Hi, we've entered the college team for the decommissioning contest and need a tracked robot that "decontaminates" a wall. In practice it inks a paper sheet with felt markers. The sheet is 1,091 mm wide and 788 high, and hangs between 1,900 and 2,700 mm above the floor. At the start the whole machine must fit a box 950 x 950 mm and 1,000 high. It then drives over a ramp, a grating with a 30 mm pitch and a 95 mm step, at 0.4 m/s or better on the flat. It's all dry and indoors. Please keep it under 45 kg so that two of us can lift it.

The markers are given: 24 mm barrel, 21 mm nib, 0.2 kg of them in all. I'd like a strip at least 750 wide inked from one parking spot, and the whole sheet inked in three minutes, not counting the driving. The driver sits up to 15 m away and can't see the wall, and the rules forbid radio. It mustn't tip over when it leans on the wall at full height. Someone standing beside it must be able to kill all motion, and nothing may sink or roll when they do. We run on 24 V, and one charge should last two ten-minute runs.

We build just one this year. The students make it in the college's small machine shop. There's no money for moulds or castings, and nobody here welds aluminium. Try to stay around 4,000 euros for material, bought parts and outside work.

The designer's answer:

**What the box and the sheet ask**

The machine starts under 1,000 mm and has to ink up to 2,700. It also has to reach forward past its own tracks, inside 950 mm of length. The load is only 0.2 kg of pens, so stiffness, tipping and stowed size decide more than payload. The worst cases are full height against the wall, the step, and a power cut with everything raised.

**Inking with a ring**

A single 21 mm nib would need 788 / 21 = 38 strokes. At 150 mm/s across 1,091 mm that is about 276 s, too slow. Instead, four pens stand on a disc at 130 mm radius and turn at 60 rpm. They ink a ring 281 mm across. The largest gap between pens is 156 degrees, or 0.433 s, so the disc may advance 21 / 0.433 = 48.5 mm/s without leaving stripes. Three passes of 550 mm then take about 35 s.

Each pen floats 25 mm on a light spring, from 1.6 N out to 3.7 N in. Two guard wheels meet the wall after 22 mm, before the pens bottom. The four pens then push about 14 N. With felt friction taken as 0.5, the disc needs 14 x 0.5 x 0.13 = 0.9 N m. Its gearmotor gives 1.5 N m, through an Oldham coupling rated at 2 N m. A separate spindle in two 6000 bearings keeps side loads off the gearbox.

**Four frames to get from one metre to 2.7**

The disc axis must reach 2,700 - 140 = 2,560 mm. With two moving stages, frames could be 900 long on a 100 mm deck. Each would have to run out 774, which leaves 126 of overlap and room for guide blocks only about 90 apart. Three moving stages with 850 frames run out 550 each and keep 300 of overlap. Their blocks stand 180 apart, which halves the load on them. The axis reaches 2,612.

The frames are 30 x 30 slotted profile, one before the other at a 48 mm pitch: 30 of profile, 13 of guide and 5 of plate. Dry polymer guides run on aluminium rails. Steel rails of this size would add about 350 g each, or 2.1 kg on the six that move. The right-hand blocks float 0.5 mm to each side, so it is enough to set each pair of rails parallel within 0.2 mm.

**One motor for three stages**

A motor per stage would send two more 1.7 kg gearmotors up the mast. I use one at the foot, on a closed AT5 belt, 25 wide. Idle belts in the first and second stages are each anchored to the frame behind and lift the frame ahead, so all three stages move alike. The price is force: the first belt feels the second stage twice and the third, with the head, three times. I estimate 350 N for weight and 200 N for friction. The motor gives 14.3 N m / 19.1 mm = 750 N, and the teeth in mesh bear about 1,060 N. The top rises at 120 mm/s, so full height takes 14 s. The worm gear locks itself, which saves a brake.

**A slide below the mast's top**

If the beam stayed at the top of the last frame, the stowed nibs would reach 1,103 mm. A 550 mm vertical slide brings them down inside the box. It also sweeps 550 + 281 = 831 mm of height, so the mast can stand still, about 50 mm short of full height, while the whole sheet is inked. Carriage, beam and head weigh about 4.8 kg, or 47 N, with up to 60 N of friction. The slide's worm motor gives 155 N.

**A cross slide that must not jam**

The beam is 30 x 60 profile, 700 long, with one rail on top and the belt underneath. The belt pulls about 80 mm below and 39 mm ahead of a block only 34 long. A dry block with friction 0.2 would lock, since 2 x 0.2 x 119 / 34 = 1.4 is above 1. So this axis gets a ball block. An acetal shoe runs free in the beam's bottom slot and takes knocks. Pen drag is about 7 N, and the motor gives 42 N.

**Tracks for the step**

A wheel that met the 95 mm edge at 35 degrees would need a radius of 525 mm. A track does it with a nose that rises at 35 degrees. Its sloping run reaches 96 mm up, so the edge meets the slope. The track's pitch is the grating's 30 mm.

Each sprocket moves 480 mm of track a turn, which at 57 rpm gives 0.46 m/s. Rated torque of 10 N m gives 131 N a side, 262 N in all. A 41 kg robot tilted 35 degrees needs 231 N, and one at the 45 kg limit 253 N. Track friction comes on top, so the steepest moments call on the motors' peak of 15 N m, or 393 N in all. A short chain lets the motors sit up and forward of the sprockets, 137 mm above the floor. In line with the sprockets they would have 60. Each motor hangs from the inner side plate, which has an ear for it with a large blend, because the drop off an obstacle shakes it with about 17 g by estimate.

**One robot from bar and sheet**

At one machine, moulds and castings are out, and so is welding. To hold the 4,000 euros, chassis, mast and beam are sawn from stock 6063 profile instead of milled, and joined by M8 screws in tapped ends and by slot nuts that allow setting. Plates are laser-cut 5052, which also folds well for the head arm and the camera bracket. Housings, hubs and axles are turned 6061, in shapes that need two chuckings at most. Wheels are acetal, on bought bearings. Guards and pen sleeves are printed in PETG. The drum and the guard posts are sintered PA12, which needs no tool.

**Supply, stop and leads**

A 24 V, 150 Wh battery feeds a 30 A fuse, a main switch and a relay for the motors. The stop button sits 750 mm above the floor on the back of the mast, in series with the relay's coil. The control board feeds the crawlers' brakes only while that coil draws current, since motors that roll on could keep their bus alive and the brakes open. The driver works through a 20 m network tether on a reel and three cameras. Cables run down the mast's left side in clips, with a slack loop at each stage. A cable chain would add mass and width. Limit switches are normally closed, so a broken wire stops the axis.

**Putting it together and getting at it**

Inner side plates and cross members come first, then deck, crawlers and drives. The second drive motor is lowered in and pushed 24 mm outward into its guard, as only 26 lie between the motors' ends. Each mast frame is built on the bench, where its belt is laid round loose wheels and clamped before wheels and axles are joined. The fixed frame is then bolted on, and the other three slide on from above. Beam, head and disc are also built up on the bench and slide on last; electrics and harness follow. An outer side plate comes off without a puller, the mast's belts are tightened by jack screws, and the hood lifts off over its cables.

**Against the brief**

- Start box: met. It is 935 long, or 945 with the wall stops set right out, 950 high and about 735 wide with the head in the middle and the slide down.
- Mass: to be weighed. The budget is 35 kg, but the pieces add up to about 41 without the catches, still under 45.
- Reach: met. Ink can go to 2,752 mm and down past 1,900.
- Strip of 750: met, if the disc also runs up and down both edges. The strip is then 831 wide, and 769 along the sheet's top with the mast fully up; for 769 along its bottom the mast must come down 74 mm. Three straight passes alone would narrow to about 650, both between them and at the sheet's top and bottom. The full sheet takes two parking spots.
- Three minutes: met on paper, at about 160 s with the disc slowed to 45 rpm for the mast's sway, or 140 s at 60 rpm. The latter is 70 s of straight passes from two spots, 10 s of moves between them, and two rises and two falls of the mast at 14 s each. Ink flow is to be tested.
- Markers: met. The cups take the 24 mm barrel.
- 0.4 m/s: met, at 0.46.
- Ramp, grating and step: at 35 degrees and 45 kg the peak thrust suffices if track friction stays under 393 - 253 = 140 N, which is to be measured. Grip is to be tested. The ramp's slope isn't given and must be asked, and tipping on it worked out from the height of the centre of mass.
- Driver 15 m away without radio: met, by the 20 m tether, once the computer's built-in Wi-Fi and Bluetooth are switched off.
- No tipping at the wall: met on paper, once the wall stops are set. Pushed at the mast's top, the robot rears at 41 x 9.81 x 0.38 / 2.61 = 59 N, with its centre of mass estimated 380 mm ahead of the sprockets. The pens push only 14 N, but the tracks can push 262 N, or 393 N at their peak, and nothing measures the force. So two rigid stops on the inner side plates meet the wall 12 mm after the nibs and 10 before the guard wheels, and the tracks push there, 182 mm above the floor. That makes 393 x 0.182 + 14 x 2.61 = 108 N m, against the 41 x 9.81 x 0.38 = 153 N m at which it rears. Two range sensors look ahead, but only 83 mm above the floor, so the driver must creep up by camera. Half a degree of lean between wall and floor takes up the whole 22 mm at the top, so slots let the stops be set 22 mm either way, at the wall itself. The mast's sway is still to be measured: if it takes more than the 10 mm, the guard wheels touch first, and the mast must be stiffened. The stops' lower edge is 168 mm up and clears the step.
- Stop: met for the mast, the vertical slide and the crawlers. When all six motors lose power, the first two hold by their worms, and each crawler motor by a spring-applied brake. A 35-degree tilt at 45 kg asks for 253 / 262 x 10 = 9.7 N m at each sprocket, and the brake holds 0.2 x 70 = 14 N m there. The brakes leave 26 mm between the motors' ends, so the tether reel, 52 wide, stands above them on 30 mm spacers. The cross slide and the disc have no brake, so a stop on the ramp is to be tested and the disc's run-out timed.
- A broken belt on the mast or its slide: missed. Each moving frame and the carriage need a sprung catch that grips the frame behind, held off by the tension its belt is set to. The load's pull won't do, since up to 60 N of friction can carry the carriage's 47 N on the way down. The catch's spring, its grip on the profile and the tension at which it lets go have to be worked out.
- Two runs a charge: met. All motors at rated current take 16.6 A, and with 15 W of electronics and 16 W for the two brakes that is 143 Wh in 20 minutes. The mast runs for only about 2 of them, which spares another 38 Wh.
- 4,000 euros: not costed, so every part and outside job has to be priced before release. Stock profile, laser-cut sheet, four like frames and the absence of tooling serve it.

The raised mast is soft. I estimate its first sway at 2 Hz or above, against the disc's 1 Hz. But the pens stand in two opposite pairs, which can stir the mast twice a turn, at 2 Hz as well. So the disc must turn slower: at 45 rpm it stirs at 1.5 Hz, and the straight passes take 70 x 60 / 45 = 93 s, which makes about 160 s for the sheet. That needs a test too.

I have yet to put the catches into the model that follows, and I won't release it for building without them. They have 45 - 41 = 4 kg to share.

design.py (build123d, millimetres) builds the pieces and their assembly, and ends with product, the parts list, where each made piece names the folder of its shop programs. Its other words: bodies: what moves as one, the first standing still; joins: how the copies of a body hold; joints: a tree, each at 0 in the pose drawn; stops: copies that meet at the end of a range; couples: gears, screws, belts and cables; rolls: how it runs on the floor; springs: their two ends; cables: drawn only; order: each copy with the way it comes from, and how far; show: about six seconds of the product at work; along: threaded on before the wire is fixed; yearly: how many are made in a year; spec: the ratings, loads, sizes and flows of such a product; drives: what moves each axis; tools: tool points with their payload. Part 1 of 5:

FILE: design.py
"""Tracked wall-decontamination robot: two crawlers, a telescopic mast, a vertical and a cross slide, and a spinning disc with four sprung pens."""

import math
from collections import defaultdict

from build123d import *


RIGHT, WALL, UP = Vector(1, 0, 0), Vector(0, 1, 0), Vector(0, 0, 1)
LEFT, REAR, DOWN = -RIGHT, -WALL, -UP
SIDES = (-1, 1)
ON = (Align.CENTER, Align.CENTER, Align.MIN)
UNDER = (Align.CENTER, Align.CENTER, Align.MAX)

# ---------------------------------------------------------------- standard sizes
CLEAR = {2.5: 2.7, 3: 3.4, 4: 4.5, 5: 5.5, 6: 6.6, 8: 9}  # ISO 273
PITCH = {2.5: 0.45, 3: 0.5, 4: 0.7, 5: 0.8, 6: 1, 8: 1.25}
CORE = {3: 2.5, 4: 3.3, 5: 4.2, 6: 5, 8: 6.8}
CAP_HEAD = {2.5: (4.5, 2), 3: (5.5, 2.5), 4: (7, 3), 5: (8.5, 4), 6: (10, 5), 8: (13, 6)}  # ISO 4762: across, key
BUTTON_HEAD = {3: (5.7, 2), 4: (7.6, 2.5), 5: (9.5, 3), 6: (10.5, 4), 8: (14, 5)}  # ISO 7380: across, key
SUNK_HEAD = {3: (6.7, 2), 4: (9, 2.5), 5: (11.2, 3)}  # ISO 10642: across, key
NUT = {3: (5.5, 2.4), 5: (8, 4.7), 8: (13, 6.8)}  # ISO 4032: flats, height
LOCK_NUT = {3: 4, 5: 6.2, 8: 9.2}  # ISO 10511: height over the insert
WASHER = {3: (3.2, 7, 0.5), 5: (5.3, 10, 1), 8: (8.4, 16, 1.6)}  # ISO 7089
BEARING = {608: (8, 22, 7, 12.5), 6000: (10, 26, 8, 15.1), 6001: (12, 28, 8, 17.1), 6902: (15, 28, 7, 19.2)}  # bore, outside, width, inner ring
TRIPOD_THREAD, TRIPOD_PITCH = 6.35, 1.27  # 1/4-20 UNC
MAGNET_D, MAGNET_T, MAGNET_SEAT = 6, 3, 6.3
LEAD = 0.5  # lead-in chamfer
PILOT_PLAY = 0.3  # off a pilot that enters a laser-cut hole
METAL_PRESS, PLASTIC_PRESS = 0.01, 0.1  # interference of a pressed seat
SLIP = 0.03  # off a shaft where a hub or ring goes on by hand
FLAT = 0.5  # depth of the flat on a motor shaft

# ---------------------------------------------------------------- slotted profile, 30 series with 8 mm slots
PROFILE, PROFILE_R = 30, 2
HALF = PROFILE / 2
SLOT = [(4.1, 0), (4.1, 2.2), (8.25, 2.2), (8.25, 5.6), (4.85, 9)]  # half width, depth
CORNER_HOLE, CORNER_INSET = 4.2, 3.4
END_TAP = 24
SLOT_NUT_L, SLOT_NUT_TOP, SLOT_NUT_BOTTOM, SLOT_NUT_LEAF = 12, 0.7, 6.7, 0.4

# ---------------------------------------------------------------- miniature guide, size 12
RAIL_W, RAIL_H, RAIL_PITCH, RAIL_SEAT = 12, 8, 25, 4
BLOCK_L, BLOCK_W, BLOCK_H, BLOCK_GAP, BLOCK_HOLES = 34, 27, 13, 3, (15, 20)
BLOCK_THREAD, BALL_BLOCK_L, BALL_BLOCK_THREAD = 7, 34.7, 3.5  # the ball block is an MGN12C
LINER_T, LINER_END, GUIDE_PLAY, GUIDE_FLOAT = 1.2, 2, 0.05, 0.5
BALL_GROOVE, SLIDE_GROOVE = [(0, 4), (1.2, 5.4), (0, 6.8)], [(0, 4), (2, 4), (2, 6), (0, 6)]  # in the rail's flank: depth, height

# ---------------------------------------------------------------- chassis
DECK_Z, DECK_T, DECK_W, DECK_REAR, DECK_FRONT = 100, 2, 516, -420, 185
MEMBER_YS, MEMBER_Z = (DECK_REAR + HALF, -160, DECK_FRONT - HALF), DECK_Z - DECK_T - HALF
DECK_SCREWS = [(s * 235, y) for y in (MEMBER_YS[0], MEMBER_YS[2]) for s in SIDES] + [(0, MEMBER_YS[2]), (235, MEMBER_YS[1])]
DECK_WINDOWS = [(82, 60, 310, 170), (0, -282, 130, 200), (-165, 107, 140, 76), (162, -338, 150, 88), (0, -90, 130, 90)]  # x, y, width, length
KEEL_L = 280
BRACE, BRACE_WALL, BRACE_END, BRACE_ACCESS = 20, 1.5, 12, 11
BRACE_FOOT_Y, BRACE_TOP_Z = MEMBER_YS[0], 870
GUSSET_T, GUSSET_KEEL_YS, GUSSET_MAST_ZS = 5, (-180, -245), (178, 222)
GUSSET_WINDOW = [(-226, 135), (-164, 135), (-164, 192)]

# ---------------------------------------------------------------- crawlers
GAUGE, TRACK_W, TRACK_T, TRACK_CORD, TRACK_PITCH = 600, 60, 5, 2.4, 30
GROUSER_W, GROUSER_H, LUG_W, LUG_L, LUG_H, LUG_FLANK = 13, 7, 14, 13, 9, 72
PLATE_T, PLATE_GAP, PLATE_RIM, PLATE_BOSS = 4, 66, 24, 34
WHEEL_D, WHEEL_W, WHEEL_GROOVE_W, WHEEL_GROOVE_D, WHEEL_BORE = 90, 44, 16, 69, 24
WHEEL_HOLE_D, WHEEL_HOLE_R, WHEEL_HOLES = 15, 24.5, 8
AXLE_COLLAR, AXLE_TAP, AXLE_DRILL, AXLE_SPIGOT, AXLE_FLAT = 16, 16, 20, 3.5, 4.5
AXLE_L, AXLE_WASHER = PLATE_GAP + 2 * AXLE_SPIGOT, (6.4, 18, 1.6)  # ISO 7093
SPROCKET_TEETH, SPROCKET_D, SPROCKET_T, SPROCKET_ROOT = 16, 148, 16, 128
SPROCKET_GAP_W, SPROCKET_GAP_R, SPROCKET_KEY_ANGLE = 16, 3.5, 182
SPROCKET_WINDOW_D, SPROCKET_WINDOW_R, SPROCKET_BOLT_R = 43, 36, 50
CHEEK_D, CHEEK_W, CHEEK_WEB, CHEEK_RIM, CHEEK_BORE = 148, 18, 4, 6, 12.2
HOUSING_D, HOUSING_T, HOUSING_PILOT, HOUSING_PILOT_L, HOUSING_BOLT_R = 52, 10, 30, 3, 20.5
SPACER_L = (PLATE_GAP - WHEEL_W) / 2
ROAD_Z = WHEEL_D / 2 + TRACK_T + GROUSER_H
ROAD_WHEELS = [(y, ROAD_Z) for y in (-290, -85, 120)]
NOSE_ANGLE, NOSE_L, NOSE_SLOT = 35, 150, 16
NOSE = (ROAD_WHEELS[-1][0] + NOSE_L * math.cos(math.radians(NOSE_ANGLE)), ROAD_Z + NOSE_L * math.sin(math.radians(NOSE_ANGLE)))
SPROCKET = (-509, CHEEK_D / 2 + TRACK_T + GROUSER_H)  # it stands on the floor as the last wheel, at 64 pitches of track
INNER_X = (GAUGE - PLATE_GAP) / 2 - PLATE_T
SIDE_WINDOWS = [
    [(-268, 48), (-181, 48), (-181, 94), (-268, 97)],
    [(-63, 48), (98, 48), (98, 84), (-63, 90)],
]
INNER_WINDOWS = [[(-360, 56), (-312, 50), (-312, 98), (-360, 100)]]
OUTER_WINDOWS = [
    [(-472, 65), (-398, 59), (-398, 102), (-472, 104)],
    [(-384, 58), (-312, 50), (-312, 98), (-384, 102)],
    [(-167, 48), (-107, 48), (-107, 92), (-167, 94)],
]
MOTOR_EAR_R, MOTOR_EAR_FOOT, MOTOR_EAR_BLEND = 12, (-340, MEMBER_Z), 30
WALL_STOP_T, WALL_STOP_W, WALL_STOP_TIP, WALL_STOP_SET, WALL_STOP_SCREWS = 5, 28, 328, 22, [(258, 182), (222, 182)]  # the nibs reach 340, the guard wheels 318
TENSION_BAR, TENSION_L, TENSION_HOLES, TENSION_BACK, COLLAR_D, COLLAR_L = 16, 40, 26, 38, 20, 16
CHAIN_PITCH, CHAIN_TEETH, CHAIN_LINKS, CHAIN_ANGLE = 9.525, 15, 38, 45  # ISO 606 06B
CHAIN_ROLLER, CHAIN_INSIDE, CHAIN_OUTSIDE, CHAIN_PLATE = 6.35, 5.72, 11, 8.2  # ISO 606 06B
CHAIN_R = CHAIN_PITCH / 2 / math.sin(math.pi / CHAIN_TEETH)
CHAIN_SPAN = (CHAIN_LINKS - CHAIN_TEETH) / 2 * CHAIN_PITCH
CHAIN_WHEEL_L, CHAIN_WHEEL_T, CHAIN_HUB_D, CHAIN_SET_AT = 18, 5.3, 28, 7
DRIVE_POST_L, DRIVE_POSTS, DRIVE_SLOT = 30, [(-12, 39), (-12, -39), (40, 0)], 6
DRIVE_D, DRIVE_L, DRIVE_PILOT, DRIVE_BOLT_R, DRIVE_SHAFT_L = 52, 216, 28, 22.5, 26  # with its brake
CASE_R, CASE_WALL, CASE_H, CASE_END, CASE_SCREWS = 30.5, 1.8, 29.4, -25, [(-36, s * 38.5) for s in SIDES]  # chain guard
POST_D, POST_TAP, PRINT_PLAY = 12, 12, 0.25
DRIVE_X = INNER_X - DRIVE_POST_L - PLATE_T
CHAIN_WHEEL_X = DRIVE_X + DRIVE_SHAFT_L - CHAIN_WHEEL_L
SHAFT_D = BEARING[6001][0]
JOURNAL_D = SHAFT_D + METAL_PRESS
SHAFT_END_X = (GAUGE + PLATE_GAP) / 2 - HOUSING_T + BEARING[6001][2]
SHAFT_L = SHAFT_END_X - 0.5 - CHAIN_WHEEL_X
KEY = {5: (25, 3, 2.3), 4: (14, 2.5, 1.8), 3: (12, 1.8, 1.4)}  # DIN 6885 A: length, depth in the shaft, depth in the hub

# ---------------------------------------------------------------- mast
MAST_W, SECTION_L = 120, 850
UPRIGHT_X, UPRIGHT_L = (MAST_W - PROFILE) / 2, SECTION_L - 2 * PROFILE
SINK_DEPTH, CAP_SINK, KEEL_SINK = 9.5, 14, 10  # counterbores down to the profile's core
MAST_PLATE_T, MAST_PLATE_W, MAST_PLATE_SCREW_X = 5, 58, 20
STAGE_PITCH = PROFILE + BLOCK_H + MAST_PLATE_T
MAST_Y = -3 * STAGE_PITCH
CAP_HOLES, KEEL_HOLES = (HALF, MAST_W / 2, MAST_W - HALF), [MAST_Y - y for y in MEMBER_YS[:2]]
STAGE_TRAVEL, STAGE_OUT, SLIDE_TRAVEL = 550, 400, 550
MAST_RAIL_Z, MAST_RAIL_L, MAST_RAIL_SCREWS = 35, 775, (0, 8, 15, 22, 30)
SLIDER_BLOCK_ZS, SLIDER_SCREW_ZS, SLIDER_MAGNET_Z = (60, 240), (100, 200), 150
SLIDER_BOTTOM, SLIDER_TOP, SLIDER_WINDOW_ZS, SLIDER_WINDOW_W = 38, 260, (132, 166), 59
PULLEY_Z, FORK_Z, IDLER_Z, TENSION_SLOT = 70, 780, 800, 8  # the lower pulleys, the upper ones and that of the last section
MAST_BELT = dict(pitch=5, teeth=24, width=25, cord=0.6, back=1.5, tooth=1.2, tip=2.5, flange=42, overall=28, axle=8, core=16, proud=1)  # AT5
LIFT_BELT = dict(pitch=5, teeth=16, width=16, cord=0.6, back=1.5, tooth=1.2, tip=2.5, flange=31, overall=20, axle=8, core=12, proud=0.5)  # AT5
CROSS_BELT = dict(pitch=3, teeth=20, width=10, cord=0.2, back=0.8, tooth=1.1, tip=1.5, flange=23, overall=13, axle=5, core=10, proud=0.5)  # AT3
BELT_FLANK, BELT_PLAY = 65, 0.3
IDLER_FOOT_D, IDLER_FOOT_L = 18, HALF - LIFT_BELT["overall"] / 2 - LIFT_BELT["proud"]
JACK_L, JACK_T, JACK_GAP, JACK_SCREW_X, JACK_TAP, FORK_HOLE = 40, 12, 5, 12, 13, 8.2
JACK_Z = PROFILE + JACK_GAP + JACK_T / 2  # from the nearer end of the section
CLAMP_L, CLAMP_W, CLAMP_T, CLAMP_PLATE_T, CLAMP_Z, ANCHOR_Z = 60, 41.5, 12, 5, 130, 720
CLAMP_HEEL, CLAMP_RIB, CLAMP_FLANK, CLAMP_SQUEEZE, CLAMP_INSET = 3, 0.9, 60, 0.1, 0.5
CLAMP_TEETH_FROM, CLAMP_SCREWS, CLAMP_FEET, CLAMP_TAP, CLAMP_DRILL = 15, [(s * 12, 11.5) for s in SIDES], (-22, 22), 13, 16
STOP_L, STOP_T, STOP_HOLES, STOP_FINGER, STOP_REACH, STOP_FRONT, BUMPER_D, BUMPER_T = 33, 5, 15, 10, 8, 9.5, 6, 2
REED, REED_L, REED_TIP, RUN_OUT = 8, 32, 22, 6  # each switch stands that far before its stop
MAGNET_X = (MAST_W + REED) / 2
CLIP_W, CLIP_T, CLIP_REACH = 8, 1.5, 8
MAST_CLIP, TOP_CLIP, FOOT_CLIP, BEAM_CLIP, HEAD_CLIP = 10, 8, 7, 6, 5  # each closes on its bundle
CLIPS = {MAST_CLIP: "Cable clip", **{d: f"Cable clip {d}" for d in (TOP_CLIP, FOOT_CLIP, BEAM_CLIP, HEAD_CLIP)}}
TIE_W, TIE_T, TIE_HEAD = 2.5, 1, 4.5
LOOP_FROM, LOOP_TO, LOOP_DROP, LOOP_W, LOOP_RISE = 325, 600, 200, 85, 55  # slack between two sections
TOP_CLIP_Z, FOOT_CLIP_Z = 605, 160
MAST_MOTOR = dict(width=76, reach=50, depth=60, can=58, length=120, holes=50, screw=5, shaft=15, shaft_l=42, key=5)
SLIDE_MOTOR = dict(width=44, reach=30, depth=46, can=38, length=80, holes=32, screw=4, shaft=10, shaft_l=30, key=3)
MAST_MOTOR_SCREW_Z, BEARING_PLATE_T, BEARING_PLATE_R, BEARING_PLATE_BORE = 95, 8, 22, 25
FOOT_SCREWS = [(s * MAST_PLATE_SCREW_X, HALF) for s in SIDES]
STOP_BRACKET_Z, STOP_BRACKET_W, STOP_BRACKET_H, STOP_BRACKET_T, STOP_BRACKET_HOLES = 650, 50, 42, 2, 28
LEAD_CLIP_ZS = (180, 370, 560)

# ---------------------------------------------------------------- vertical slide and cross beam; heights on the last section
CARRIAGE_BLOCK_ZS, CARRIAGE_W, CARRIAGE_BOTTOM, BEAM_SCREW_X = (708, 783), 154, 688, 68
GRIP_Z, GRIP_SCREW_PITCH, GRIP_TOP, GRIP_LEGS, GRIP_X0, GRIP_X1 = 745, 20, 35, (33, 60), 6, 21
GRIP_DEPTH, GRIP_LEG_DEPTH, GRIP_SEAT = 42, 28, 39
GRIP_BOLTS = [(y, z) for y in (-44, 26) for z in (17.5, 38.5)]  # on both sides of the belt
BEAM_L, BEAM_H, BEAM_Z = 700, 60, 770
BEAM_Y = STAGE_PITCH + HALF
CROSS_RAIL_L, CROSS_RAIL_SCREWS, CROSS_TRAVEL = 600, (0, 6, 12, 17, 23), 550  # all that the belt clamp can travel between the pulleys
CROSS_PULLEY_X, CROSS_PULLEY_Y, CROSS_BELT_DROP = 300, 92, 15.5
END_PLATE_T, END_PLATE_SCREW_XS = 3, (303, 327)
CROSS_REED_X, CROSS_SLACK, CROSS_TAKE_UP = CROSS_TRAVEL / 2 - RUN_OUT, 10, 3
SLOT_CLIP_X, BEAM_CLIP_X = 338, 100
SMALL_D, SMALL_OFFSET, SMALL_BOLT_R, SMALL_BOSS, SMALL_SHAFT_D, SMALL_SHAFT_L = 37, 7, 15.5, 12, 6, 21  # 37 mm gearmotor
SMALL_SCREW_ANGLES, CROSS_MOTOR_L, DISC_MOTOR_L = (0, 60, 120, 180), 64, 52

# ---------------------------------------------------------------- head; heights from the middle of the beam
HEAD_X, AXIS_Z = -222, 92
SADDLE_T, STUB_L, STUB_SCREW_X, END_CAP_T = 3, 60, 23, 2
STUB_Z = BEAM_H / 2 + BLOCK_H + SADDLE_T
ARM_T, ARM_LEG, ARM_SCREW_X, ARM_SCREW_Z = 4, 36, 20, 54
ARM_TOP = STUB_Z + PROFILE + ARM_T
DISC_MOTOR_Y, CRADLE_T, CRADLE_SCREW_Y, CRADLE_ACCESS = 97, 4, 86, 12
SPINDLE_Y, HEAD_T, HEAD_W, HEAD_TOP = 130, 4, 76, 255
TAIL_W, TAIL_Y, TAIL_DROP = 24, 55, 5.5
TAIL_Z = -BEAM_H / 2 - TAIL_DROP - HEAD_T
SHOE_W, SHOE_H, SHOE_SCREW_X = 7.8, 12, 6
CROSS_CLAMP_H, CROSS_CLAMP_T, CROSS_CLAMP_PLATE_T = 20, 10, 3
CROSS_TEETH_FROM, CROSS_CLAMP_SCREW, CROSS_CLAMP_FEET = 8.5, (0, 6), (-8, 8)
BRACKET_BOTTOM, BRACKET_WAIST, BRACKET_TOP, BRACKET_TOP_W, SHELF_L = 156, 200, 394, 56, 52
KNOB_Z, BRACKET_SCREWS, TIE_SLOT_Z, TIE_SLOT = 170, [(0, 242), (7, 191)], 223, (24, 5)
USB_X, USB_Z, USB_L, USB_W, USB_T, USB_TIE_Z = -24, 270, 88, 16, 9, 310
CAMERA_Y, KNOB_D, HEAD_CLIP_AT = 160, 22, (-3, 302)
COUPLING_D, COUPLING_HUB, COUPLING_DISC, COUPLING_TONGUE, SPINDLE_SHIM = 20, 8, 6, (5, 2), (10.1, 14, 1)
SPINDLE_D, SPINDLE_COLLAR, SPINDLE_COLLAR_L = BEARING[6000][0], 14, 3
SPINDLE_FLANGE, SPINDLE_FLANGE_T, SPINDLE_BODY, SPINDLE_BODY_L = 58, 6, 33, 43
SPINDLE_PILOT, SPINDLE_PILOT_L, SPINDLE_BOLT_R, SPINDLE_BORE = 30, 1, 23.5, 22
DRUM_D, DRUM_Y, DRUM_L, DRUM_WALL, DRUM_EDGE = 230, 156, 40, 1.8, 4
DRUM_BOSS_D, DRUM_BOSS_L, DRUM_MOUTH, DRUM_POST = 110, 17, 64, 10
BOSS_HOLE_D, BOSS_HOLE_R, BOSS_HOLE_ANGLE = 10, 45, 205
FACE_Y, FACE_T = DRUM_Y + DRUM_L, 4
FACE_WINDOW_D, FACE_WINDOW_R, FACE_WINDOW_ANGLES = 50, 70, (8, 110, 188, 290)
HUB_D, HUB_FLANGE, HUB_FLANGE_T, HUB_BOLT_R = 22, 50, 6, 18.5
HUB_WASHER, WIDE_WASHER = (4.3, 16, 1.5), (4.3, 12, 1)
COUPLING_Y = SPINDLE_Y + HEAD_T - SPINDLE_PILOT_L - SPINDLE_SHIM[2] - COUPLING_HUB - COUPLING_DISC / 2
SPINDLE_START = COUPLING_Y + COUPLING_DISC / 2 + 0.5
COLLAR_Y = SPINDLE_Y + HEAD_T + SPINDLE_BODY_L
HUB_L = FACE_Y + FACE_T - COLLAR_Y - SPINDLE_COLLAR_L
SPINDLE_L, SPINDLE_TAP, SPINDLE_DRILL = FACE_Y + FACE_T - 0.5 - SPINDLE_START, 10, 13
PEN_R, PEN_ANGLES, PEN_FLOAT = 130, (217, 241, 37, 61), 25
PEN_D, PEN_L, NIB_W, NIB_T, NIB_L = 24, 90, 21, 8, 14
SLEEVE_D, SLEEVE_BORE, SLEEVE_L, SLEEVE_FLOOR, FOOT_T, FOOT_W, FOOT_SCREW_RS = 35, 31, 85, 2, 12, 16, (85, 101)
CUP_D, CUP_BORE, CUP_L, CUP_FLOOR, CUP_AT, CUP_SCREW_AT, CUP_SEAT = 30.4, 24.3, 45, 5, 45, 12, 3
SPRING = dict(wire=0.7, outer=11.8, active_coils=18, free_length=65, fitted_length=CUP_AT + CUP_SEAT - SLEEVE_FLOOR)  # 1.6 to 3.7 N
SPRING_BORE = 13
GUARD_ANGLES, GUARD_R, GUARD_AT, GUARD_D, GUARD_W, GUARD_EDGE, GUARD_BORE = (158, 338), 86, 88, 60, 12, 3, 18
POST_R, POST_T, POST_W, POST_INNER_SCREW_R = 60, 12, 20, 48

# ---------------------------------------------------------------- electrics on the deck
HOOD_X, HOOD_Y, HOOD_W, HOOD_L, HOOD_H, HOOD_T, HOOD_FOOT = -170, -155, 160, 380, 75, 1.5, 20
HOOD_SCREWS = [(a * 60, b * (HOOD_L / 2 + 12)) for a in SIDES for b in SIDES]
MAIN_SWITCH_AT, BRANCH_FUSES = (10, -100), {"Logic fuse": (-62, -80), "Bridge fuse": (-62, -55)}  # on the hood
GROMMET_X, GROMMET_YS, GROMMET_Z, GROMMET_SLOT, HOOD_SLACK = 35, (13, -123), 45, 26, 110
STOP_BUTTON_D, MAIN_SWITCH_D, GROMMET_HOLE, GROMMET_BORE = 22, 12, 36, 30  # IEC 60947-5-1 D22
VENT, VENT_PITCH, SIDE_VENTS, END_VENTS = (36, 4), 16, 21, 8
STANDOFF_D, STANDOFF_L, CLINCH_D = 4.2, 10, 5.4
BOARD_Z = DECK_Z - DECK_T + STANDOFF_L
BOARD_AT, BOARD_SIZE, BOARD_HOLES, BOARD_T = (-170, -138), (130, 100), (120, 90), 1.6
SOCKETS = {
    "cross signals": (-57, 28), "slide signals": (-57, 7), "mast signals": (-57, -14), "left encoder": (-46, -43), "right encoder": (-31, -43),
    "cross": (54, -3), "disc": (54, -23), "supply": (14, -42), "relay": (1, -43), "track driver": (54, 22), "lift driver": (54, 32),
    "left range": (14, 43), "right range": (28, 43), "usb": (-12, 47),
}  # on the control board
USB_PLUG_L = 38  # kept straight before a socket
COMPUTER_AT, COMPUTER_HOLES = (-205, -12), (58, 49)  # Raspberry Pi pattern
DRIVERS, DRIVER_HOLES = {"Track driver": (-210, -285), "Lift driver": (-142, -285)}, (52, 66)
CONVERTER_AT, CONVERTER_HOLES, RELAY_AT = (-200, -215), 54, (-108, -215)
FUSE_AT, FUSE_HOLES, EAR_T = (205, -250), 52, 3
BUS_AT, BUS_HOLES, BUS_WAYS, BUS_H, TERMINAL_PITCH = (-196, -333), 80, 9, 14, 7
BATTERY_AT, BATTERY_W, BATTERY_L, BATTERY_H, MAT_T = (150, -115), 70, 150, 70, 2
BATTERY_PLUG, PLUG_Z, PLUG_DEPTH, PLUG_GRIP, CHARGE_X, CHARGE_DEPTH = (15.5, 8), 25, 7, 16, 22, 10  # XT60
STRAP_T, STRAP_W, STRAP_FOOT, STRAP_ARM_W, STRAP_HOOK, PAD_T = 2, 60, 22, 24, 22, 4
STRAP_H = MAT_T + BATTERY_H + 0.75 * PAD_T
STRAP_SCREWS = [(a * (BATTERY_W / 2 + 16), b * 18) for a in SIDES for b in SIDES]
REEL_Y, REEL_D, REEL_W, REEL_HOLES, REEL_LIFT = -355, 140, 52, 50, 30  # lifted clear of the drive motors' brakes
RANGE_X, RANGE_HOLES, REAR_CAMERA_X = 190, 37, -130
CUBE, MOUNT_T, MOUNT_W, MOUNT_REACH, MOUNT_SCREW_X = 32, 5, 64, 24, 24


# ================================================================ outlines and features that several pieces share
def polar(radius, angle, about=(0, 0)):
    return (about[0] + radius * math.cos(math.radians(angle)), about[1] + radius * math.sin(math.radians(angle)))


def ring_of(radius, count, start=0, about=(0, 0)):
    return [polar(radius, start + 360 * k / count, about) for k in range(count)]


def corners(width, length, about=(0, 0)):
    return [(about[0] + a * width / 2, about[1] + b * length / 2) for a in SIDES for b in SIDES]


def along_chain(u, v):
    """A place on the side plate, from the drive motor's axis along and across the chain."""
    return polar(v, CHAIN_ANGLE + 90, polar(CHAIN_SPAN + u, CHAIN_ANGLE, SPROCKET))


def rounded(points, radius):
    with BuildSketch(mode=Mode.PRIVATE) as outline:
        with BuildLine():
            FilletPolyline(*points, radius=radius, close=True)
        make_face()
    return outline.sketch


def rounds(points, d, mode=Mode.ADD):
    with Locations(*points):
        Circle(d / 2, mode=mode)


def pierce(points, d):
    rounds(points, d, Mode.SUBTRACT)


def sink(points, z, d):
    """Countersunk holes for ISO 10642 screws, from the face at z."""
    with Locations(*[(x, y, z) for x, y in points]):
        CounterSinkHole(CLEAR[d] / 2, SUNK_HEAD[d][0] / 2, counter_sink_angle=90)


def blind_tap(mouth, d, thread, drilled):
    with Locations(mouth):
        Cylinder(d / 2, thread, align=UNDER, mode=Mode.SUBTRACT)
        Cylinder(CORE[d] / 2, drilled, align=UNDER, mode=Mode.SUBTRACT)


def radial_hole(z, d, length):
    """A hole from the axis out along +x."""
    with Locations(Plane((0, 0, z), z_dir=RIGHT)):
        Cylinder(d / 2, length, align=ON, mode=Mode.SUBTRACT)


def keyseat(shaft_d, width, z):
    length, depth, _ = KEY[width]
    with BuildSketch(Plane.YZ.offset(shaft_d / 2 - depth), mode=Mode.PRIVATE) as seat:
        with Locations((0, z)):
            SlotOverall(length, width, rotation=90)
    extrude(seat.sketch, depth, mode=Mode.SUBTRACT)


def keyway(bore, width, length):
    Box(bore / 2 + KEY[width][2], width, length, align=(Align.MIN, Align.CENTER, Align.MIN), mode=Mode.SUBTRACT)


def half_section(points):
    """The half section (radius, z) of a round piece."""
    with BuildSketch(Plane.XZ, mode=Mode.PRIVATE) as section:
        Polygon(*points, align=None)
    return section.sketch


def rims(part, *spots):
    """The round edges about the z axis at each (diameter, z)."""
    return [e for e in part.edges().filter_by(GeomType.CIRCLE) if any(abs(2 * e.radius - d) < 0.01 and (e.arc_center - Vector(0, 0, z)).length < 0.01 for d, z in spots)]


def bend_radius(thickness):
    return thickness if thickness < 3 else 1.5 * thickness


def folded(plane, middle, thickness):
    """The section of sheet that is bent square along its middle line."""
    path = [Vector(p) for p in middle]
    ways = [(b - a).normalized() for a, b in zip(path, path[1:])]
    lefts = [Vector(-w.Y, w.X) * thickness / 2 for w in ways]
    shifts = [lefts[0], *(a + b for a, b in zip(lefts, lefts[1:])), lefts[-1]]
    with BuildSketch(plane, mode=Mode.PRIVATE) as section:
        Polygon(*(p - s for p, s in zip(path, shifts)), *reversed([p + s for p, s in zip(path, shifts)]), align=None)
        for point, shift, before, after in zip(path[1:], shifts[1:], ways, ways[1:]):
            inward = shift * before.cross(after).Z
            fillet(section.vertices().sort_by_distance(point - inward)[0], bend_radius(thickness) + thickness)
            fillet(section.vertices().sort_by_distance(point + inward)[0], bend_radius(thickness))
    return section.sketch


def loop(circles, grow=0):
    """The taut line round (centre, radius) circles that are listed anticlockwise: an arc and a straight for each."""
    circles = [(Vector(c), r + grow) for c, r in circles]
    pairs = list(zip(circles, circles[1:] + circles[:1]))
    outs = [(b - a).normalized().rotate(Axis.Z, -math.degrees(math.acos((p - q) / (b - a).length))) for (a, p), (b, q) in pairs]
    edges = []
    for k, ((a, p), (b, q)) in enumerate(pairs):
        edges.append(Edge.make_tangent_arc(a + outs[k - 1] * p, outs[k - 1].rotate(Axis.Z, 90), a + outs[k] * p))
        edges.append(Edge.make_line(a + outs[k] * p, b + outs[k] * q))
    return edges


def within(circles, grow=0):
    return Face(Wire(loop(circles, grow)))


def stations(circles, pitch, inward=0):
    """Evenly spaced places round a loop, with x along it and y toward its inside."""
    edges = loop(circles)
    length = sum(e.length for e in edges)
    step, run, places = length / round(length / pitch), 0, []
    for edge in edges:
        while run < edge.length - 1e-6:
            way = edge.tangent_at(max(run, 0) / edge.length)
            places.append(Location(edge.position_at(max(run, 0) / edge.length) + Vector(-way.Y, way.X) * inward, (0, 0, math.degrees(math.atan2(way.Y, way.X)))))
            run += step
        run -= edge.length
    return places


def pitch_radius(belt):
    return belt["teeth"] * belt["pitch"] / 2 / math.pi


def tip_radius(belt):
    """From the line between the pulleys to the tips of a straight run's teeth."""
    return pitch_radius(belt) - belt["cord"] - belt["tooth"]


def clamped(belt):
    """The belt's thickness over its teeth, in a clamp."""
    return belt["tooth"] + belt["back"] - CLAMP_SQUEEZE


def belt_tooth(belt, mode, play=0):
    """A tooth that stands on the belt's cord line and points along +y."""
    high = belt["cord"] + belt["tooth"] + play
    root = belt["tip"] / 2 + play + belt["tooth"] / math.tan(math.radians(BELT_FLANK))
    Polygon((-root, 0), (root, 0), (belt["tip"] / 2 + play, high), (-belt["tip"] / 2 - play, high), align=None, mode=mode)


def tooth_gaps(plane, belt, length):
    """The grooves that take a belt's teeth, with their floors along the plane's x."""
    floor, mouth = belt["tip"] / 2, belt["tip"] / 2 + CLAMP_RIB / math.tan(math.radians(CLAMP_FLANK))
    with BuildSketch(plane, mode=Mode.PRIVATE) as gaps:
        with GridLocations(belt["pitch"], 0, length // belt["pitch"] + 1, 1):
            Polygon((-floor, 0), (floor, 0), (mouth, CLAMP_RIB), (-mouth, CLAMP_RIB), align=None)
    return gaps.sketch


def toothed_jaw(belt, length, width, thickness, teeth_from):
    """The belt runs along x with its teeth on z = 0. A plate rests on the heel and on the belt's back, and is screwed down between the two."""
    with BuildPart(mode=Mode.PRIVATE) as jaw:
        with BuildSketch(Plane.YZ):
            Polygon((0, -thickness), (width, -thickness), (width, CLAMP_RIB), (teeth_from, CLAMP_RIB), (teeth_from, 0), (CLAMP_HEEL, 0), (CLAMP_HEEL, clamped(belt)), (0, clamped(belt)), align=None)
        extrude(amount=length / 2, both=True)
        extrude(tooth_gaps(Plane.XZ.offset(-teeth_from), belt, length), width, WALL, mode=Mode.SUBTRACT)
    return jaw.part


def jaw_plate(length, width, thickness, screws, d):
    with BuildPart() as plate:
        with BuildSketch():
            with Locations((0, width / 2)):
                RectangleRounded(length, width - 2 * CLAMP_INSET, 2)
            pierce(screws, CLEAR[d])
        extrude(amount=thickness)
    return plate.part


# ================================================================ standard parts
def hex_socket(z, key, depth):
    with BuildSketch(Plane.XY.offset(z), mode=Mode.PRIVATE) as socket:
        RegularPolygon(key / 2, 6, major_radius=False)
    extrude(socket.sketch, -depth, mode=Mode.SUBTRACT)


def make_cap_screw(d, length):
    across, key = CAP_HEAD[d]
    with BuildPart() as screw:
        Cylinder(across / 2, d, align=ON)
        Cylinder(d / 2, length, align=UNDER)
        hex_socket(d, key, 0.55 * d)
    return screw.part


def make_button_screw(d, length):
    across, key = BUTTON_HEAD[d]
    with BuildPart() as screw:
        with BuildSketch(Plane.XZ):
            with BuildLine():
                Polyline((0.65 * key, 0.55 * d), (0, 0.55 * d), (0, -length), (d / 2, -length), (d / 2, 0), (across / 2, 0))
                RadiusArc((across / 2, 0), (0.65 * key, 0.55 * d), -0.5 * across)
            make_face()
        revolve(axis=Axis.Z)
        hex_socket(0.55 * d, key, 0.33 * d)
    return screw.part


def make_sunk_screw(d, length):
    across, key = SUNK_HEAD[d]
    with BuildPart() as screw:
        revolve(half_section([(0, -length), (d / 2, -length), (d / 2, (d - across) / 2), (across / 2, 0), (0, 0)]), Axis.Z)
        hex_socket(0, key, 0.44 * d)
    return screw.part


def make_hex_screw(d, length):
    with BuildPart() as screw:
        with BuildSketch():
            RegularPolygon(NUT[d][0] / 2, 6, major_radius=False)
        extrude(amount=0.7 * d)
        Cylinder(d / 2, length, align=UNDER)
    return screw.part


def make_set_screw(d, length):
    with BuildPart() as screw:
        Cylinder(d / 2, length, align=UNDER)
        hex_socket(0, d / 2, d / 2)
    return screw.part


def make_thumb_screw(d, length, across, high):
    with BuildPart() as screw:
        Cylinder(across / 2, high, align=ON)
        chamfer(rims(screw, (across, high)), 1)
        Cylinder(d / 2, length, align=UNDER)
    return screw.part


def make_nut(d, flats=None, high=None):
    flats, high = NUT.get(d, (flats, high))
    with BuildPart() as nut:
        with BuildSketch():
            RegularPolygon(flats / 2, 6, major_radius=False)
            Circle(d / 2, mode=Mode.SUBTRACT)
        extrude(amount=high)
    return nut.part


def make_lock_nut(d):
    with BuildPart() as nut:
        Cylinder(0.45 * NUT[d][0], LOCK_NUT[d], align=ON)
        add(make_nut(d))
        Hole(d / 2)
    return nut.part


def make_ring(bore, outside, length, align=ON):
    with BuildPart() as ring:
        Cylinder(outside / 2, length, align=align)
        Hole(bore / 2)
    return ring.part


def bearing_seat(number, press):
    """Diameter and depth of the bore that a bearing is pressed into."""
    return BEARING[number][1] - press, BEARING[number][2]


def make_inner_ring(number):
    bore, _, width, shoulder = BEARING[number]
    return make_ring(bore, shoulder, width)


def make_outer_ring(number):
    _, outside, width, shoulder = BEARING[number]
    return make_ring(shoulder + 0.6, outside, width)


def make_clinch_nut():
    with BuildPart() as nut:
        Cylinder(7.9 / 2, 2, align=ON)
        Cylinder(CLINCH_D / 2, 0.9, align=UNDER)
        Hole(4 / 2)
    return nut.part


def make_key(width):
    with BuildPart() as key:
        with BuildSketch():
            SlotOverall(KEY[width][0], width)
        extrude(amount=width)
    return key.part


def make_magnet():
    with BuildPart() as magnet:
        Cylinder(MAGNET_D / 2, MAGNET_T, align=ON)
    return magnet.part


def make_bumper():
    with BuildPart() as bumper:
        Cone(BUMPER_D / 2 - 0.5, BUMPER_D / 2, BUMPER_T, align=UNDER)
    return bumper.part


def make_slot_nut(d):
    """Its origin lies in the profile's face, with x along the slot. The spring leaf bears on the slot's floor, so the nut stays where it is put."""
    lip, floor, end = SLOT[1][1], SLOT[-1][1], SLOT_NUT_L / 2
    with BuildPart() as nut:
        with BuildSketch(Plane.YZ):
            Polygon((0, -SLOT_NUT_BOTTOM), (4.5, -SLOT_NUT_BOTTOM), (7.5, -lip - 1.5), (7.5, -lip), (3.9, -lip), (3.9, -SLOT_NUT_TOP), (0, -SLOT_NUT_TOP), align=None)
            mirror(about=Plane.YZ)
        extrude(amount=end, both=True)
        with BuildSketch(Plane.XZ):
            Polygon((end - SLOT_NUT_LEAF, -SLOT_NUT_BOTTOM), (end / 2, -floor), (end / 2 + SLOT_NUT_LEAF, -floor), (end, -SLOT_NUT_BOTTOM), align=None)
        extrude(amount=2, both=True)
        Hole(d / 2)
    return nut.part


# ================================================================ profiles and guides
def profile_section(cells=1):
    """30 x 30, or with two cells 30 x 60."""
    high = cells * PROFILE
    cores = [(0, (k - (cells - 1) / 2) * PROFILE) for k in range(cells)]
    mouths = [Location((0, s * high / 2, 0), (0, 0, 90 + 90 * s)) for s in SIDES] + [Location((s * HALF, y, 0), (0, 0, 90 * s)) for s in SIDES for _, y in cores]
    with BuildSketch(mode=Mode.PRIVATE) as section:
        RectangleRounded(PROFILE, high, PROFILE_R)
        with Locations(*mouths):
            Polygon(*SLOT, *[(-x, y) for x, y in reversed(SLOT)], align=None, mode=Mode.SUBTRACT)
        pierce(cores, CORE[8])
        pierce(corners(PROFILE - 2 * CORNER_INSET, high - 2 * CORNER_INSET), CORNER_HOLE)
        if cells == 2:
            cell = [(4.5, -9), (8.5, -5), (13, -5), (13, 5), (8.5, 5), (4.5, 9)]
            Polygon(*cell, *[(-x, -y) for x, y in cell], align=None, mode=Mode.SUBTRACT)
    return section.sketch


def tapped_profile(length):
    with BuildPart() as bar:
        extrude(profile_section(), length)
        with Locations(Plane.XY.offset(length), Plane.YX):
            Cylinder(8 / 2, END_TAP, align=UNDER, mode=Mode.SUBTRACT)
    return bar.part


def bored_profile(length, spots, d, sink_d):
    """Cross holes along y, counterbored from +y down to the core."""
    with BuildPart() as bar:
        extrude(profile_section(), length)
        with Locations(*[Plane((0, HALF, z), z_dir=WALL) for z in spots]):
            CounterBoreHole(CLEAR[d] / 2, sink_d / 2, SINK_DEPTH)
    return bar.part


def make_cross_member():
    return tapped_profile(2 * INNER_X)


def make_upright():
    return tapped_profile(UPRIGHT_L)


def make_mast_cap():
    return bored_profile(MAST_W, CAP_HOLES, 8, CAP_SINK)


def make_keel():
    return bored_profile(KEEL_L, KEEL_HOLES, 5, KEEL_SINK)


def make_beam():
    with BuildPart() as beam:
        extrude(profile_section(2), BEAM_L)
    return beam.part


def make_stub():
    with BuildPart() as stub:
        extrude(profile_section(), STUB_L)
    return stub.part


def make_end_cap():
    with BuildPart() as cap:
        with BuildSketch():
            RectangleRounded(PROFILE - 0.4, PROFILE - 0.4, PROFILE_R)
        extrude(amount=END_CAP_T)
        Cylinder((CORE[8] + PLASTIC_PRESS) / 2, 6, align=UNDER)
    return cap.part


def rail_section(groove, side_play=0, play=0):
    side, middle = RAIL_W / 2 + side_play, (groove[0][1] + groove[-1][1]) / 2
    flank = [(side - depth, z + play * (middle - z) / (middle - groove[0][1])) for depth, z in groove]
    with BuildSketch(Plane.YZ, mode=Mode.PRIVATE) as section:
        Polygon((0, 0), (side, 0), *flank, (side, RAIL_H + play), (0, RAIL_H + play), align=None)
        mirror(about=Plane.YZ)
    return section.sketch


def make_rail(length, groove):
    with BuildPart() as rail:
        extrude(rail_section(groove), length, RIGHT)
        with Locations(*[((k + 0.5) * RAIL_PITCH, 0, RAIL_H) for k in range(length // RAIL_PITCH)]):
            CounterBoreHole(3.5 / 2, 6 / 2, RAIL_H - RAIL_SEAT)
    return rail.part


def make_guide_liner(length, groove, side_play=GUIDE_PLAY):
    """The part of a block that touches the rail, with its two end caps."""
    with BuildPart() as liner:
        with Locations((0, 0, BLOCK_GAP)):
            Box(length, RAIL_W + 2 * LINER_T, RAIL_H + LINER_T - BLOCK_GAP, align=ON)
            with GridLocations(length - LINER_END, 0, 2, 1):
                Box(LINER_END, BLOCK_W, BLOCK_H - BLOCK_GAP - 0.5, align=ON)
        extrude(rail_section(groove, side_play, GUIDE_PLAY), length, both=True, mode=Mode.SUBTRACT)
    return liner.part


def make_guide_block(length, thread_l):
    with BuildPart() as block:
        with Locations((0, 0, BLOCK_GAP)):
            Box(length - 2 * LINER_END, BLOCK_W, BLOCK_H - BLOCK_GAP, align=ON)
            Box(length, RAIL_W + 2 * LINER_T, RAIL_H + LINER_T - BLOCK_GAP, align=ON, mode=Mode.SUBTRACT)
        with Locations(*[(x, y, BLOCK_H) for x, y in corners(*BLOCK_HOLES)]):
            Hole(3 / 2, thread_l)
    return block.part


# ================================================================ belts, pulleys and motors
def make_belt(belt, span):
    """Endless; the first pulley stands at the origin, the second on +y."""
    circles = [((0, 0), pitch_radius(belt)), ((0, span), pitch_radius(belt))]
    with BuildPart() as band:
        with BuildSketch():
            add(within(circles, belt["back"] - belt["cord"]))
            add(within(circles, -belt["cord"]), mode=Mode.SUBTRACT)
            with Locations(*stations(circles, belt["pitch"])):
                belt_tooth(belt, Mode.ADD)
        extrude(amount=belt["width"])
    return band.part


def toothed_wheel(belt):
    """A flanged timing pulley without its bore, centred on the origin."""
    between = belt["width"] + 1
    with BuildPart(mode=Mode.PRIVATE) as wheel:
        with BuildSketch(Plane.XY.offset(-between / 2)):
            Circle(pitch_radius(belt) - belt["cord"] - BELT_PLAY)
            with PolarLocations(pitch_radius(belt), belt["teeth"]), Locations(Rot(0, 0, 90)):
                belt_tooth(belt, Mode.SUBTRACT, 2 * BELT_PLAY)
        extrude(amount=between)
        with Locations(*[(0, 0, s * (between + belt["overall"]) / 4) for s in SIDES]):
            Cylinder(belt["flange"] / 2, (belt["overall"] - between) / 2)
    return wheel.part


def make_pulley(belt, bore, key=None):
    with BuildPart() as pulley:
        add(toothed_wheel(belt))
        Hole(bore / 2)
        if key:
            with Locations((0, 0, -belt["overall"] / 2)):
                keyway(bore, key, belt["overall"])
        radial_hole(0, 3, belt["flange"])
    return pulley.part


def make_idler(belt):
    with BuildPart() as idler:
        add(toothed_wheel(belt))
        Hole(belt["core"] / 2 + 0.05)
        Cylinder(belt["core"] / 2 + 1.05, belt["width"] + 0.1, mode=Mode.SUBTRACT)
    return idler.part


def make_idler_core(belt):
    """The inner races of an idler's two bearings."""
    with BuildPart() as core:
        Cylinder(belt["core"] / 2, belt["overall"] + 2 * belt["proud"])
        Cylinder(belt["core"] / 2 + 1, belt["width"])
        Hole(belt["axle"] / 2 + 0.05)
    return core.part


def shaft_seat(d):
    """The room in a gearmotor's case for its output shaft and last wheel."""
    Cylinder(d / 2 + 0.05, 24.1, mode=Mode.SUBTRACT)
    with Locations((0, 0, -10)):
        Cylinder(d / 2 + 2.05, 4.1, mode=Mode.SUBTRACT)


def make_output_shaft(d, length, key=None, key_at=None):
    with BuildPart() as shaft:
        revolve(half_section([(0, -12), (d / 2 + 2, -12), (d / 2 + 2, -8), (d / 2, -8), (d / 2, length - LEAD), (d / 2 - LEAD, length), (0, length)]), Axis.Z)
        if key:
            keyseat(d, key, key_at)
        else:
            with Locations((d - FLAT, 0, length)):
                Box(d, d, length - 7, align=UNDER, mode=Mode.SUBTRACT)
    return shaft.part


def worm_screws(motor, about=(0, 0)):
    return corners(motor["holes"], motor["holes"], about)


def make_worm_shaft(motor):
    return make_output_shaft(motor["shaft"], motor["shaft_l"], motor["key"], HALF + MAST_PLATE_T)


def make_worm_motor(width, reach, depth, can, length, holes, screw, shaft, **_):
    """The gear case lies under its mounting face; the motor points along +x."""
    with BuildPart() as motor:
        with BuildSketch():
            with Locations(((reach - width / 2) / 2, 0)):
                RectangleRounded(reach + width / 2, width, 5)
        extrude(amount=-depth)
        with Locations(Plane((reach, 0, -depth / 2), z_dir=RIGHT)):
            Cylinder(can / 2, length - 14, align=ON)
            Cylinder(can / 2 - 2, length, align=ON)  # encoder cap
        with Locations(*corners(holes, holes)):
            Hole(screw / 2, 10)
        shaft_seat(shaft)
    return motor.part


SMALL_SCREWS = [polar(SMALL_BOLT_R, a, (0, SMALL_OFFSET)) for a in SMALL_SCREW_ANGLES]


def make_small_motor(length):
    """37 mm spur gearmotor; its output shaft stands at the origin."""
    with BuildPart() as motor:
        with Locations((0, SMALL_OFFSET)):
            Cylinder(SMALL_D / 2, 22, align=UNDER)
            Cylinder(SMALL_D / 2 - 1, length - 2, align=UNDER)
            Cylinder(10, length, align=UNDER)
        Cylinder(SMALL_BOSS / 2, 6, align=ON)
        with Locations(*SMALL_SCREWS):
            Hole(3 / 2, 7)
        shaft_seat(SMALL_SHAFT_D)
    return motor.part


def make_drive_motor():
    with BuildPart() as motor:
        Cylinder(DRIVE_D / 2, 80, align=UNDER)  # planetary gear
        Cylinder(DRIVE_D / 2 - 1, DRIVE_L - 16, align=UNDER)
        Cylinder(DRIVE_D / 2 - 4, DRIVE_L, align=UNDER)  # encoder cap
        Cylinder(DRIVE_PILOT / 2, 3, align=ON)
        with Locations(*ring_of(DRIVE_BOLT_R, 4, 45)):
            Hole(5 / 2, 10)
        shaft_seat(SHAFT_D)
    return motor.part


# ================================================================ crawlers
TRACK_CIRCLES = [(SPROCKET, CHEEK_D / 2), (ROAD_WHEELS[-1], WHEEL_D / 2), (NOSE, WHEEL_D / 2)]
TENSION_SCREWS = [(NOSE[0] - TENSION_BACK, NOSE[1] + s * TENSION_HOLES / 2) for s in SIDES]


def make_track():
    cord = [(c, r + TRACK_CORD) for c, r in TRACK_CIRCLES]
    with BuildPart() as track:
        with BuildSketch(Plane.XY.offset(-TRACK_W / 2)):
            add(within(TRACK_CIRCLES, TRACK_T))
            add(within(TRACK_CIRCLES), mode=Mode.SUBTRACT)
            with Locations(*stations(cord, TRACK_PITCH)):
                Trapezoid(GROUSER_W, TRACK_T - TRACK_CORD + GROUSER_H, 78, rotation=180, align=(Align.CENTER, Align.MIN))
        extrude(amount=TRACK_W)
        with BuildSketch(Plane.XY.offset(-LUG_W / 2)):
            with Locations(*stations(cord, TRACK_PITCH, TRACK_CORD - 1)):
                Trapezoid(LUG_L, LUG_H + 1, LUG_FLANK, align=(Align.CENTER, Align.MIN))
        extrude(amount=LUG_W)
    return track.part


def axle_seat(travel=0):
    """The D-shaped hole, or the slot, that locates an axle's end and keeps it from turning."""
    across = SHAFT_D + PILOT_PLAY
    with BuildSketch(mode=Mode.PRIVATE) as seat:
        SlotCenterToCenter(travel, across) if travel else Circle(across / 2)
        with Locations((0, AXLE_FLAT + PILOT_PLAY / 2)):
            Rectangle(travel + across, across, align=(Align.CENTER, Align.MIN), mode=Mode.SUBTRACT)
    return seat.sketch


def side_plate(inner):
    knee = (ROAD_WHEELS[-1], PLATE_RIM)
    with BuildPart() as plate:
        with BuildSketch() as outline:
            add(within([(SPROCKET, PLATE_BOSS), (ROAD_WHEELS[0], PLATE_RIM), knee, ((ROAD_WHEELS[-1][0], MEMBER_Z), HALF)]))
            add(within([knee, ((MEMBER_YS[2], MEMBER_Z), HALF + 4), (NOSE, PLATE_RIM), (TENSION_SCREWS[1], 12)]))
            if inner:
                # the ear carries the overhung drive motor, so its front edge runs out into the plate's top
                ear = [MOTOR_EAR_FOOT, *[along_chain(*DRIVE_POSTS[k]) for k in (2, 0)]]
                add(within([(SPROCKET, PLATE_BOSS), *[(spot, MOTOR_EAR_R) for spot in ear]]))
                fillet(outline.vertices().sort_by_distance(MOTOR_EAR_FOOT)[0], MOTOR_EAR_BLEND)
                # a second ear, over the nose, carries the wall stop
                add(within([(NOSE, PLATE_RIM), *[(spot, 12) for spot in WALL_STOP_SCREWS], (TENSION_SCREWS[1], 12)]))
            for window in SIDE_WINDOWS + (INNER_WINDOWS if inner else OUTER_WINDOWS):
                add(rounded(window, 10), mode=Mode.SUBTRACT)
            with Locations(*ROAD_WHEELS):
                add(axle_seat(), mode=Mode.SUBTRACT)
            with Locations(NOSE):
                add(axle_seat(NOSE_SLOT), mode=Mode.SUBTRACT)
            pierce(TENSION_SCREWS, 4)
            pierce([SPROCKET], HOUSING_PILOT)
            pierce(ring_of(HOUSING_BOLT_R, 3, about=SPROCKET), CLEAR[4])
            if inner:
                pierce([(y, MEMBER_Z) for y in MEMBER_YS], CLEAR[8])
                pierce([along_chain(*p) for p in DRIVE_POSTS], CLEAR[5])
                pierce([along_chain(*p) for p in CASE_SCREWS], 4)
                pierce(WALL_STOP_SCREWS, 4)
        extrude(amount=PLATE_T)
    return plate.part


def make_inner_side_plate():
    return side_plate(True)


def make_outer_side_plate():
    return side_plate(False)


def make_wheel():
    seat, seat_l = bearing_seat(6001, PLASTIC_PRESS)
    with BuildPart() as wheel:
        Cylinder(WHEEL_D / 2, WHEEL_W)
        Cylinder(WHEEL_D / 2, WHEEL_GROOVE_W, mode=Mode.SUBTRACT)
        Cylinder(WHEEL_GROOVE_D / 2, WHEEL_GROOVE_W)
        Hole(WHEEL_BORE / 2)
        with Locations(*[(0, 0, s * (WHEEL_W - seat_l) / 2) for s in SIDES]):
            Cylinder(seat / 2, seat_l, mode=Mode.SUBTRACT)  # 6001
        chamfer(rims(wheel, *[(d, s * WHEEL_W / 2) for d in (seat, WHEEL_D) for s in SIDES]), LEAD)
        with PolarLocations(WHEEL_HOLE_R, WHEEL_HOLES):
            Hole(WHEEL_HOLE_D / 2)
    return wheel.part


def make_axle():
    with BuildPart() as axle:
        Cylinder(JOURNAL_D / 2, AXLE_L)  # 6001, k6
        Cylinder(AXLE_COLLAR / 2, WHEEL_W - 2 * BEARING[6001][2])
        chamfer(rims(axle, *[(JOURNAL_D, s * AXLE_L / 2) for s in SIDES]), LEAD)
        for s in SIDES:
            with Locations((AXLE_FLAT + SHAFT_D / 2, 0, s * AXLE_L / 2)):
                Box(SHAFT_D, SHAFT_D, 2 * AXLE_SPIGOT, mode=Mode.SUBTRACT)
            blind_tap(Plane((0, 0, s * AXLE_L / 2), z_dir=UP * s), 6, AXLE_TAP, AXLE_DRILL)
    return axle.part


def spacer(bore, outside, length):
    with BuildPart() as sleeve:
        Cylinder(outside / 2, length, align=ON)
        chamfer(sleeve.edges().filter_by(GeomType.CIRCLE), 0.3)
        Hole(bore / 2)
    return sleeve.part


def make_axle_spacer():
    return spacer(CHEEK_BORE, AXLE_COLLAR, SPACER_L)

def make_tension_collar():
    return spacer(CLEAR[6], COLLAR_D, COLLAR_L)


def make_motor_post():
    with BuildPart() as post:
        Cylinder(POST_D / 2, DRIVE_POST_L, align=ON)
        chamfer(post.edges().filter_by(GeomType.CIRCLE), LEAD)
        for mouth in (Plane.XY.offset(DRIVE_POST_L), Plane.YX):
            blind_tap(mouth, 5, POST_TAP, DRIVE_POST_L)
    return post.part


def make_lift_idler_spacer():
    return spacer(CLEAR[8], IDLER_FOOT_D, IDLER_FOOT_L)


def make_cross_idler_spacer():
    return spacer(CLEAR[5], 12, CROSS_BELT_DROP - END_PLATE_T - CROSS_BELT["overall"] / 2 - CROSS_BELT["proud"])


def make_reel_spacer():
    return spacer(CLEAR[5], AXLE_COLLAR, REEL_LIFT)


def make_tension_block():
    """The jack screw runs along y, the two fixing screws along x."""
    with BuildPart() as block:
        Box(TENSION_BAR, TENSION_BAR, TENSION_L)
        with Locations(Plane.XZ):
            Hole(5 / 2)
        with Locations(*[Plane((0, 0, s * TENSION_HOLES / 2), z_dir=RIGHT) for s in SIDES]):
            Hole(CLEAR[4] / 2)
    return block.part


def make_wall_stop():
    """Its front end meets the wall after the nibs and before the guard wheels; the slot sets its reach."""
    (front, z), (rear, _) = WALL_STOP_SCREWS
    back = rear - WALL_STOP_SET - 10
    with BuildPart() as stop:
        with BuildSketch():
            with Locations(((WALL_STOP_TIP + back) / 2, z)):
                RectangleRounded(WALL_STOP_TIP - back, WALL_STOP_W, 5)
            with Locations(((front + rear) / 2, z)):
                SlotCenterToCenter(front - rear + 2 * WALL_STOP_SET, CLEAR[4], mode=Mode.SUBTRACT)
        extrude(amount=WALL_STOP_T)
    return stop.part


def sprocket_outline():
    depth = (SPROCKET_D - SPROCKET_ROOT) / 2 + 1
    with BuildSketch(mode=Mode.PRIVATE) as gap:
        Trapezoid(SPROCKET_GAP_W, depth, LUG_FLANK, align=(Align.CENTER, Align.MAX))
        fillet(gap.vertices().group_by(Axis.Y)[-1], SPROCKET_GAP_R)
    with BuildSketch(mode=Mode.PRIVATE) as outline:
        Circle(SPROCKET_D / 2)
        with PolarLocations(SPROCKET_ROOT / 2, SPROCKET_TEETH):
            add(gap.sketch, rotation=90, mode=Mode.SUBTRACT)
    return outline.sketch


def make_sprocket():
    with BuildPart() as sprocket:
        extrude(sprocket_outline(), SPROCKET_T)
        Hole(SHAFT_D / 2)  # H7
        chamfer(rims(sprocket, (SHAFT_D, 0), (SHAFT_D, SPROCKET_T)), LEAD)
        keyway(SHAFT_D, 4, SPROCKET_T)
        with PolarLocations(SPROCKET_WINDOW_R, 4):
            Hole(SPROCKET_WINDOW_D / 2)
        with PolarLocations(SPROCKET_BOLT_R, 4, 45):
            Hole(CLEAR[5] / 2)
    return sprocket.part


def make_sprocket_cheek():
    with BuildPart() as cheek:
        Cylinder(CHEEK_D / 2, CHEEK_W, align=ON)
        chamfer(cheek.edges().filter_by(GeomType.CIRCLE), LEAD)
        with Locations((0, 0, CHEEK_WEB)):
            Cylinder(CHEEK_D / 2 - CHEEK_RIM, CHEEK_W, align=ON, mode=Mode.SUBTRACT)
        Hole(CHEEK_BORE / 2)
        with PolarLocations(SPROCKET_BOLT_R, 4, 45):
            Hole(CLEAR[5] / 2)
    return cheek.part


SHAFT_KEYS = (CHAIN_WHEEL_L / 2, GAUGE / 2 - CHAIN_WHEEL_X)
SHAFT_COLLAR_AT = (GAUGE - PLATE_GAP) / 2 + HOUSING_T - CHAIN_WHEEL_X


def make_sprocket_shaft():
    """The inner bearing is pressed on up to the collar. Sprocket and outer bearing slip on, and the end screw clamps them against it."""
    with BuildPart() as shaft:
        Cylinder((SHAFT_D - SLIP) / 2, SHAFT_L, align=ON)
        chamfer(shaft.edges().filter_by(GeomType.CIRCLE), LEAD)
        with Locations((0, 0, SHAFT_COLLAR_AT)):
            Cylinder(AXLE_COLLAR / 2, SPACER_L, align=ON)
            Cylinder(JOURNAL_D / 2, BEARING[6001][2], align=UNDER)  # 6001, k6
        for z in SHAFT_KEYS:
            keyseat(SHAFT_D, 4, z)
        blind_tap(Plane.XY.offset(SHAFT_L), 4, SPINDLE_TAP, SPINDLE_DRILL)
    return shaft.part


def make_sprocket_housing():
    seat, seat_l = bearing_seat(6001, METAL_PRESS)
    with BuildPart() as housing:
        Cylinder(HOUSING_D / 2, HOUSING_T, align=ON)
        Cylinder((HOUSING_PILOT - PILOT_PLAY) / 2, HOUSING_PILOT_L, align=UNDER)
        with Locations((0, 0, HOUSING_T)):
            CounterBoreHole(WHEEL_BORE / 2, seat / 2, seat_l)  # 6001, M7
        chamfer(rims(housing, (seat, HOUSING_T), (HOUSING_D, HOUSING_T), (HOUSING_PILOT - PILOT_PLAY, -HOUSING_PILOT_L)), LEAD)
        with PolarLocations(HOUSING_BOLT_R, 3):
            Hole(4 / 2)
    return housing.part


def make_chain():
    circles = [((0, 0), CHAIN_R), ((CHAIN_SPAN, 0), CHAIN_R)]
    with BuildPart() as chain:
        with BuildSketch(Plane.XY.offset(CHAIN_INSIDE / 2), Plane.XY.offset(-CHAIN_OUTSIDE / 2)):
            add(within(circles, CHAIN_ROLLER / 2 - 0.3))
            add(within(circles, 0.3 - CHAIN_ROLLER / 2), mode=Mode.SUBTRACT)
            with Locations(*stations(circles, CHAIN_PITCH)):
                Circle(CHAIN_PLATE / 2)
        extrude(amount=(CHAIN_OUTSIDE - CHAIN_INSIDE) / 2)
        with Locations(*stations(circles, CHAIN_PITCH)):
            Cylinder(CHAIN_ROLLER / 2, CHAIN_INSIDE)
    return chain.part


def make_chain_wheel():
    with BuildPart() as wheel:
        Cylinder(CHAIN_HUB_D / 2, CHAIN_WHEEL_L, align=ON)
        with BuildSketch(Plane.XY.offset(CHAIN_WHEEL_L - CHAIN_WHEEL_T)):
            Circle(CHAIN_R + 2)
            with PolarLocations(CHAIN_R, CHAIN_TEETH):
                Circle(CHAIN_ROLLER / 2 + 0.15, mode=Mode.SUBTRACT)
                Polygon((-1.3, -3.05), (3, -4.9), (3, 4.9), (-1.3, 3.05), align=None, mode=Mode.SUBTRACT)
        extrude(amount=CHAIN_WHEEL_T)
        Hole(SHAFT_D / 2)
        keyway(SHAFT_D, 4, CHAIN_WHEEL_L)
        radial_hole(CHAIN_SET_AT, 3, CHAIN_HUB_D)
    return wheel.part
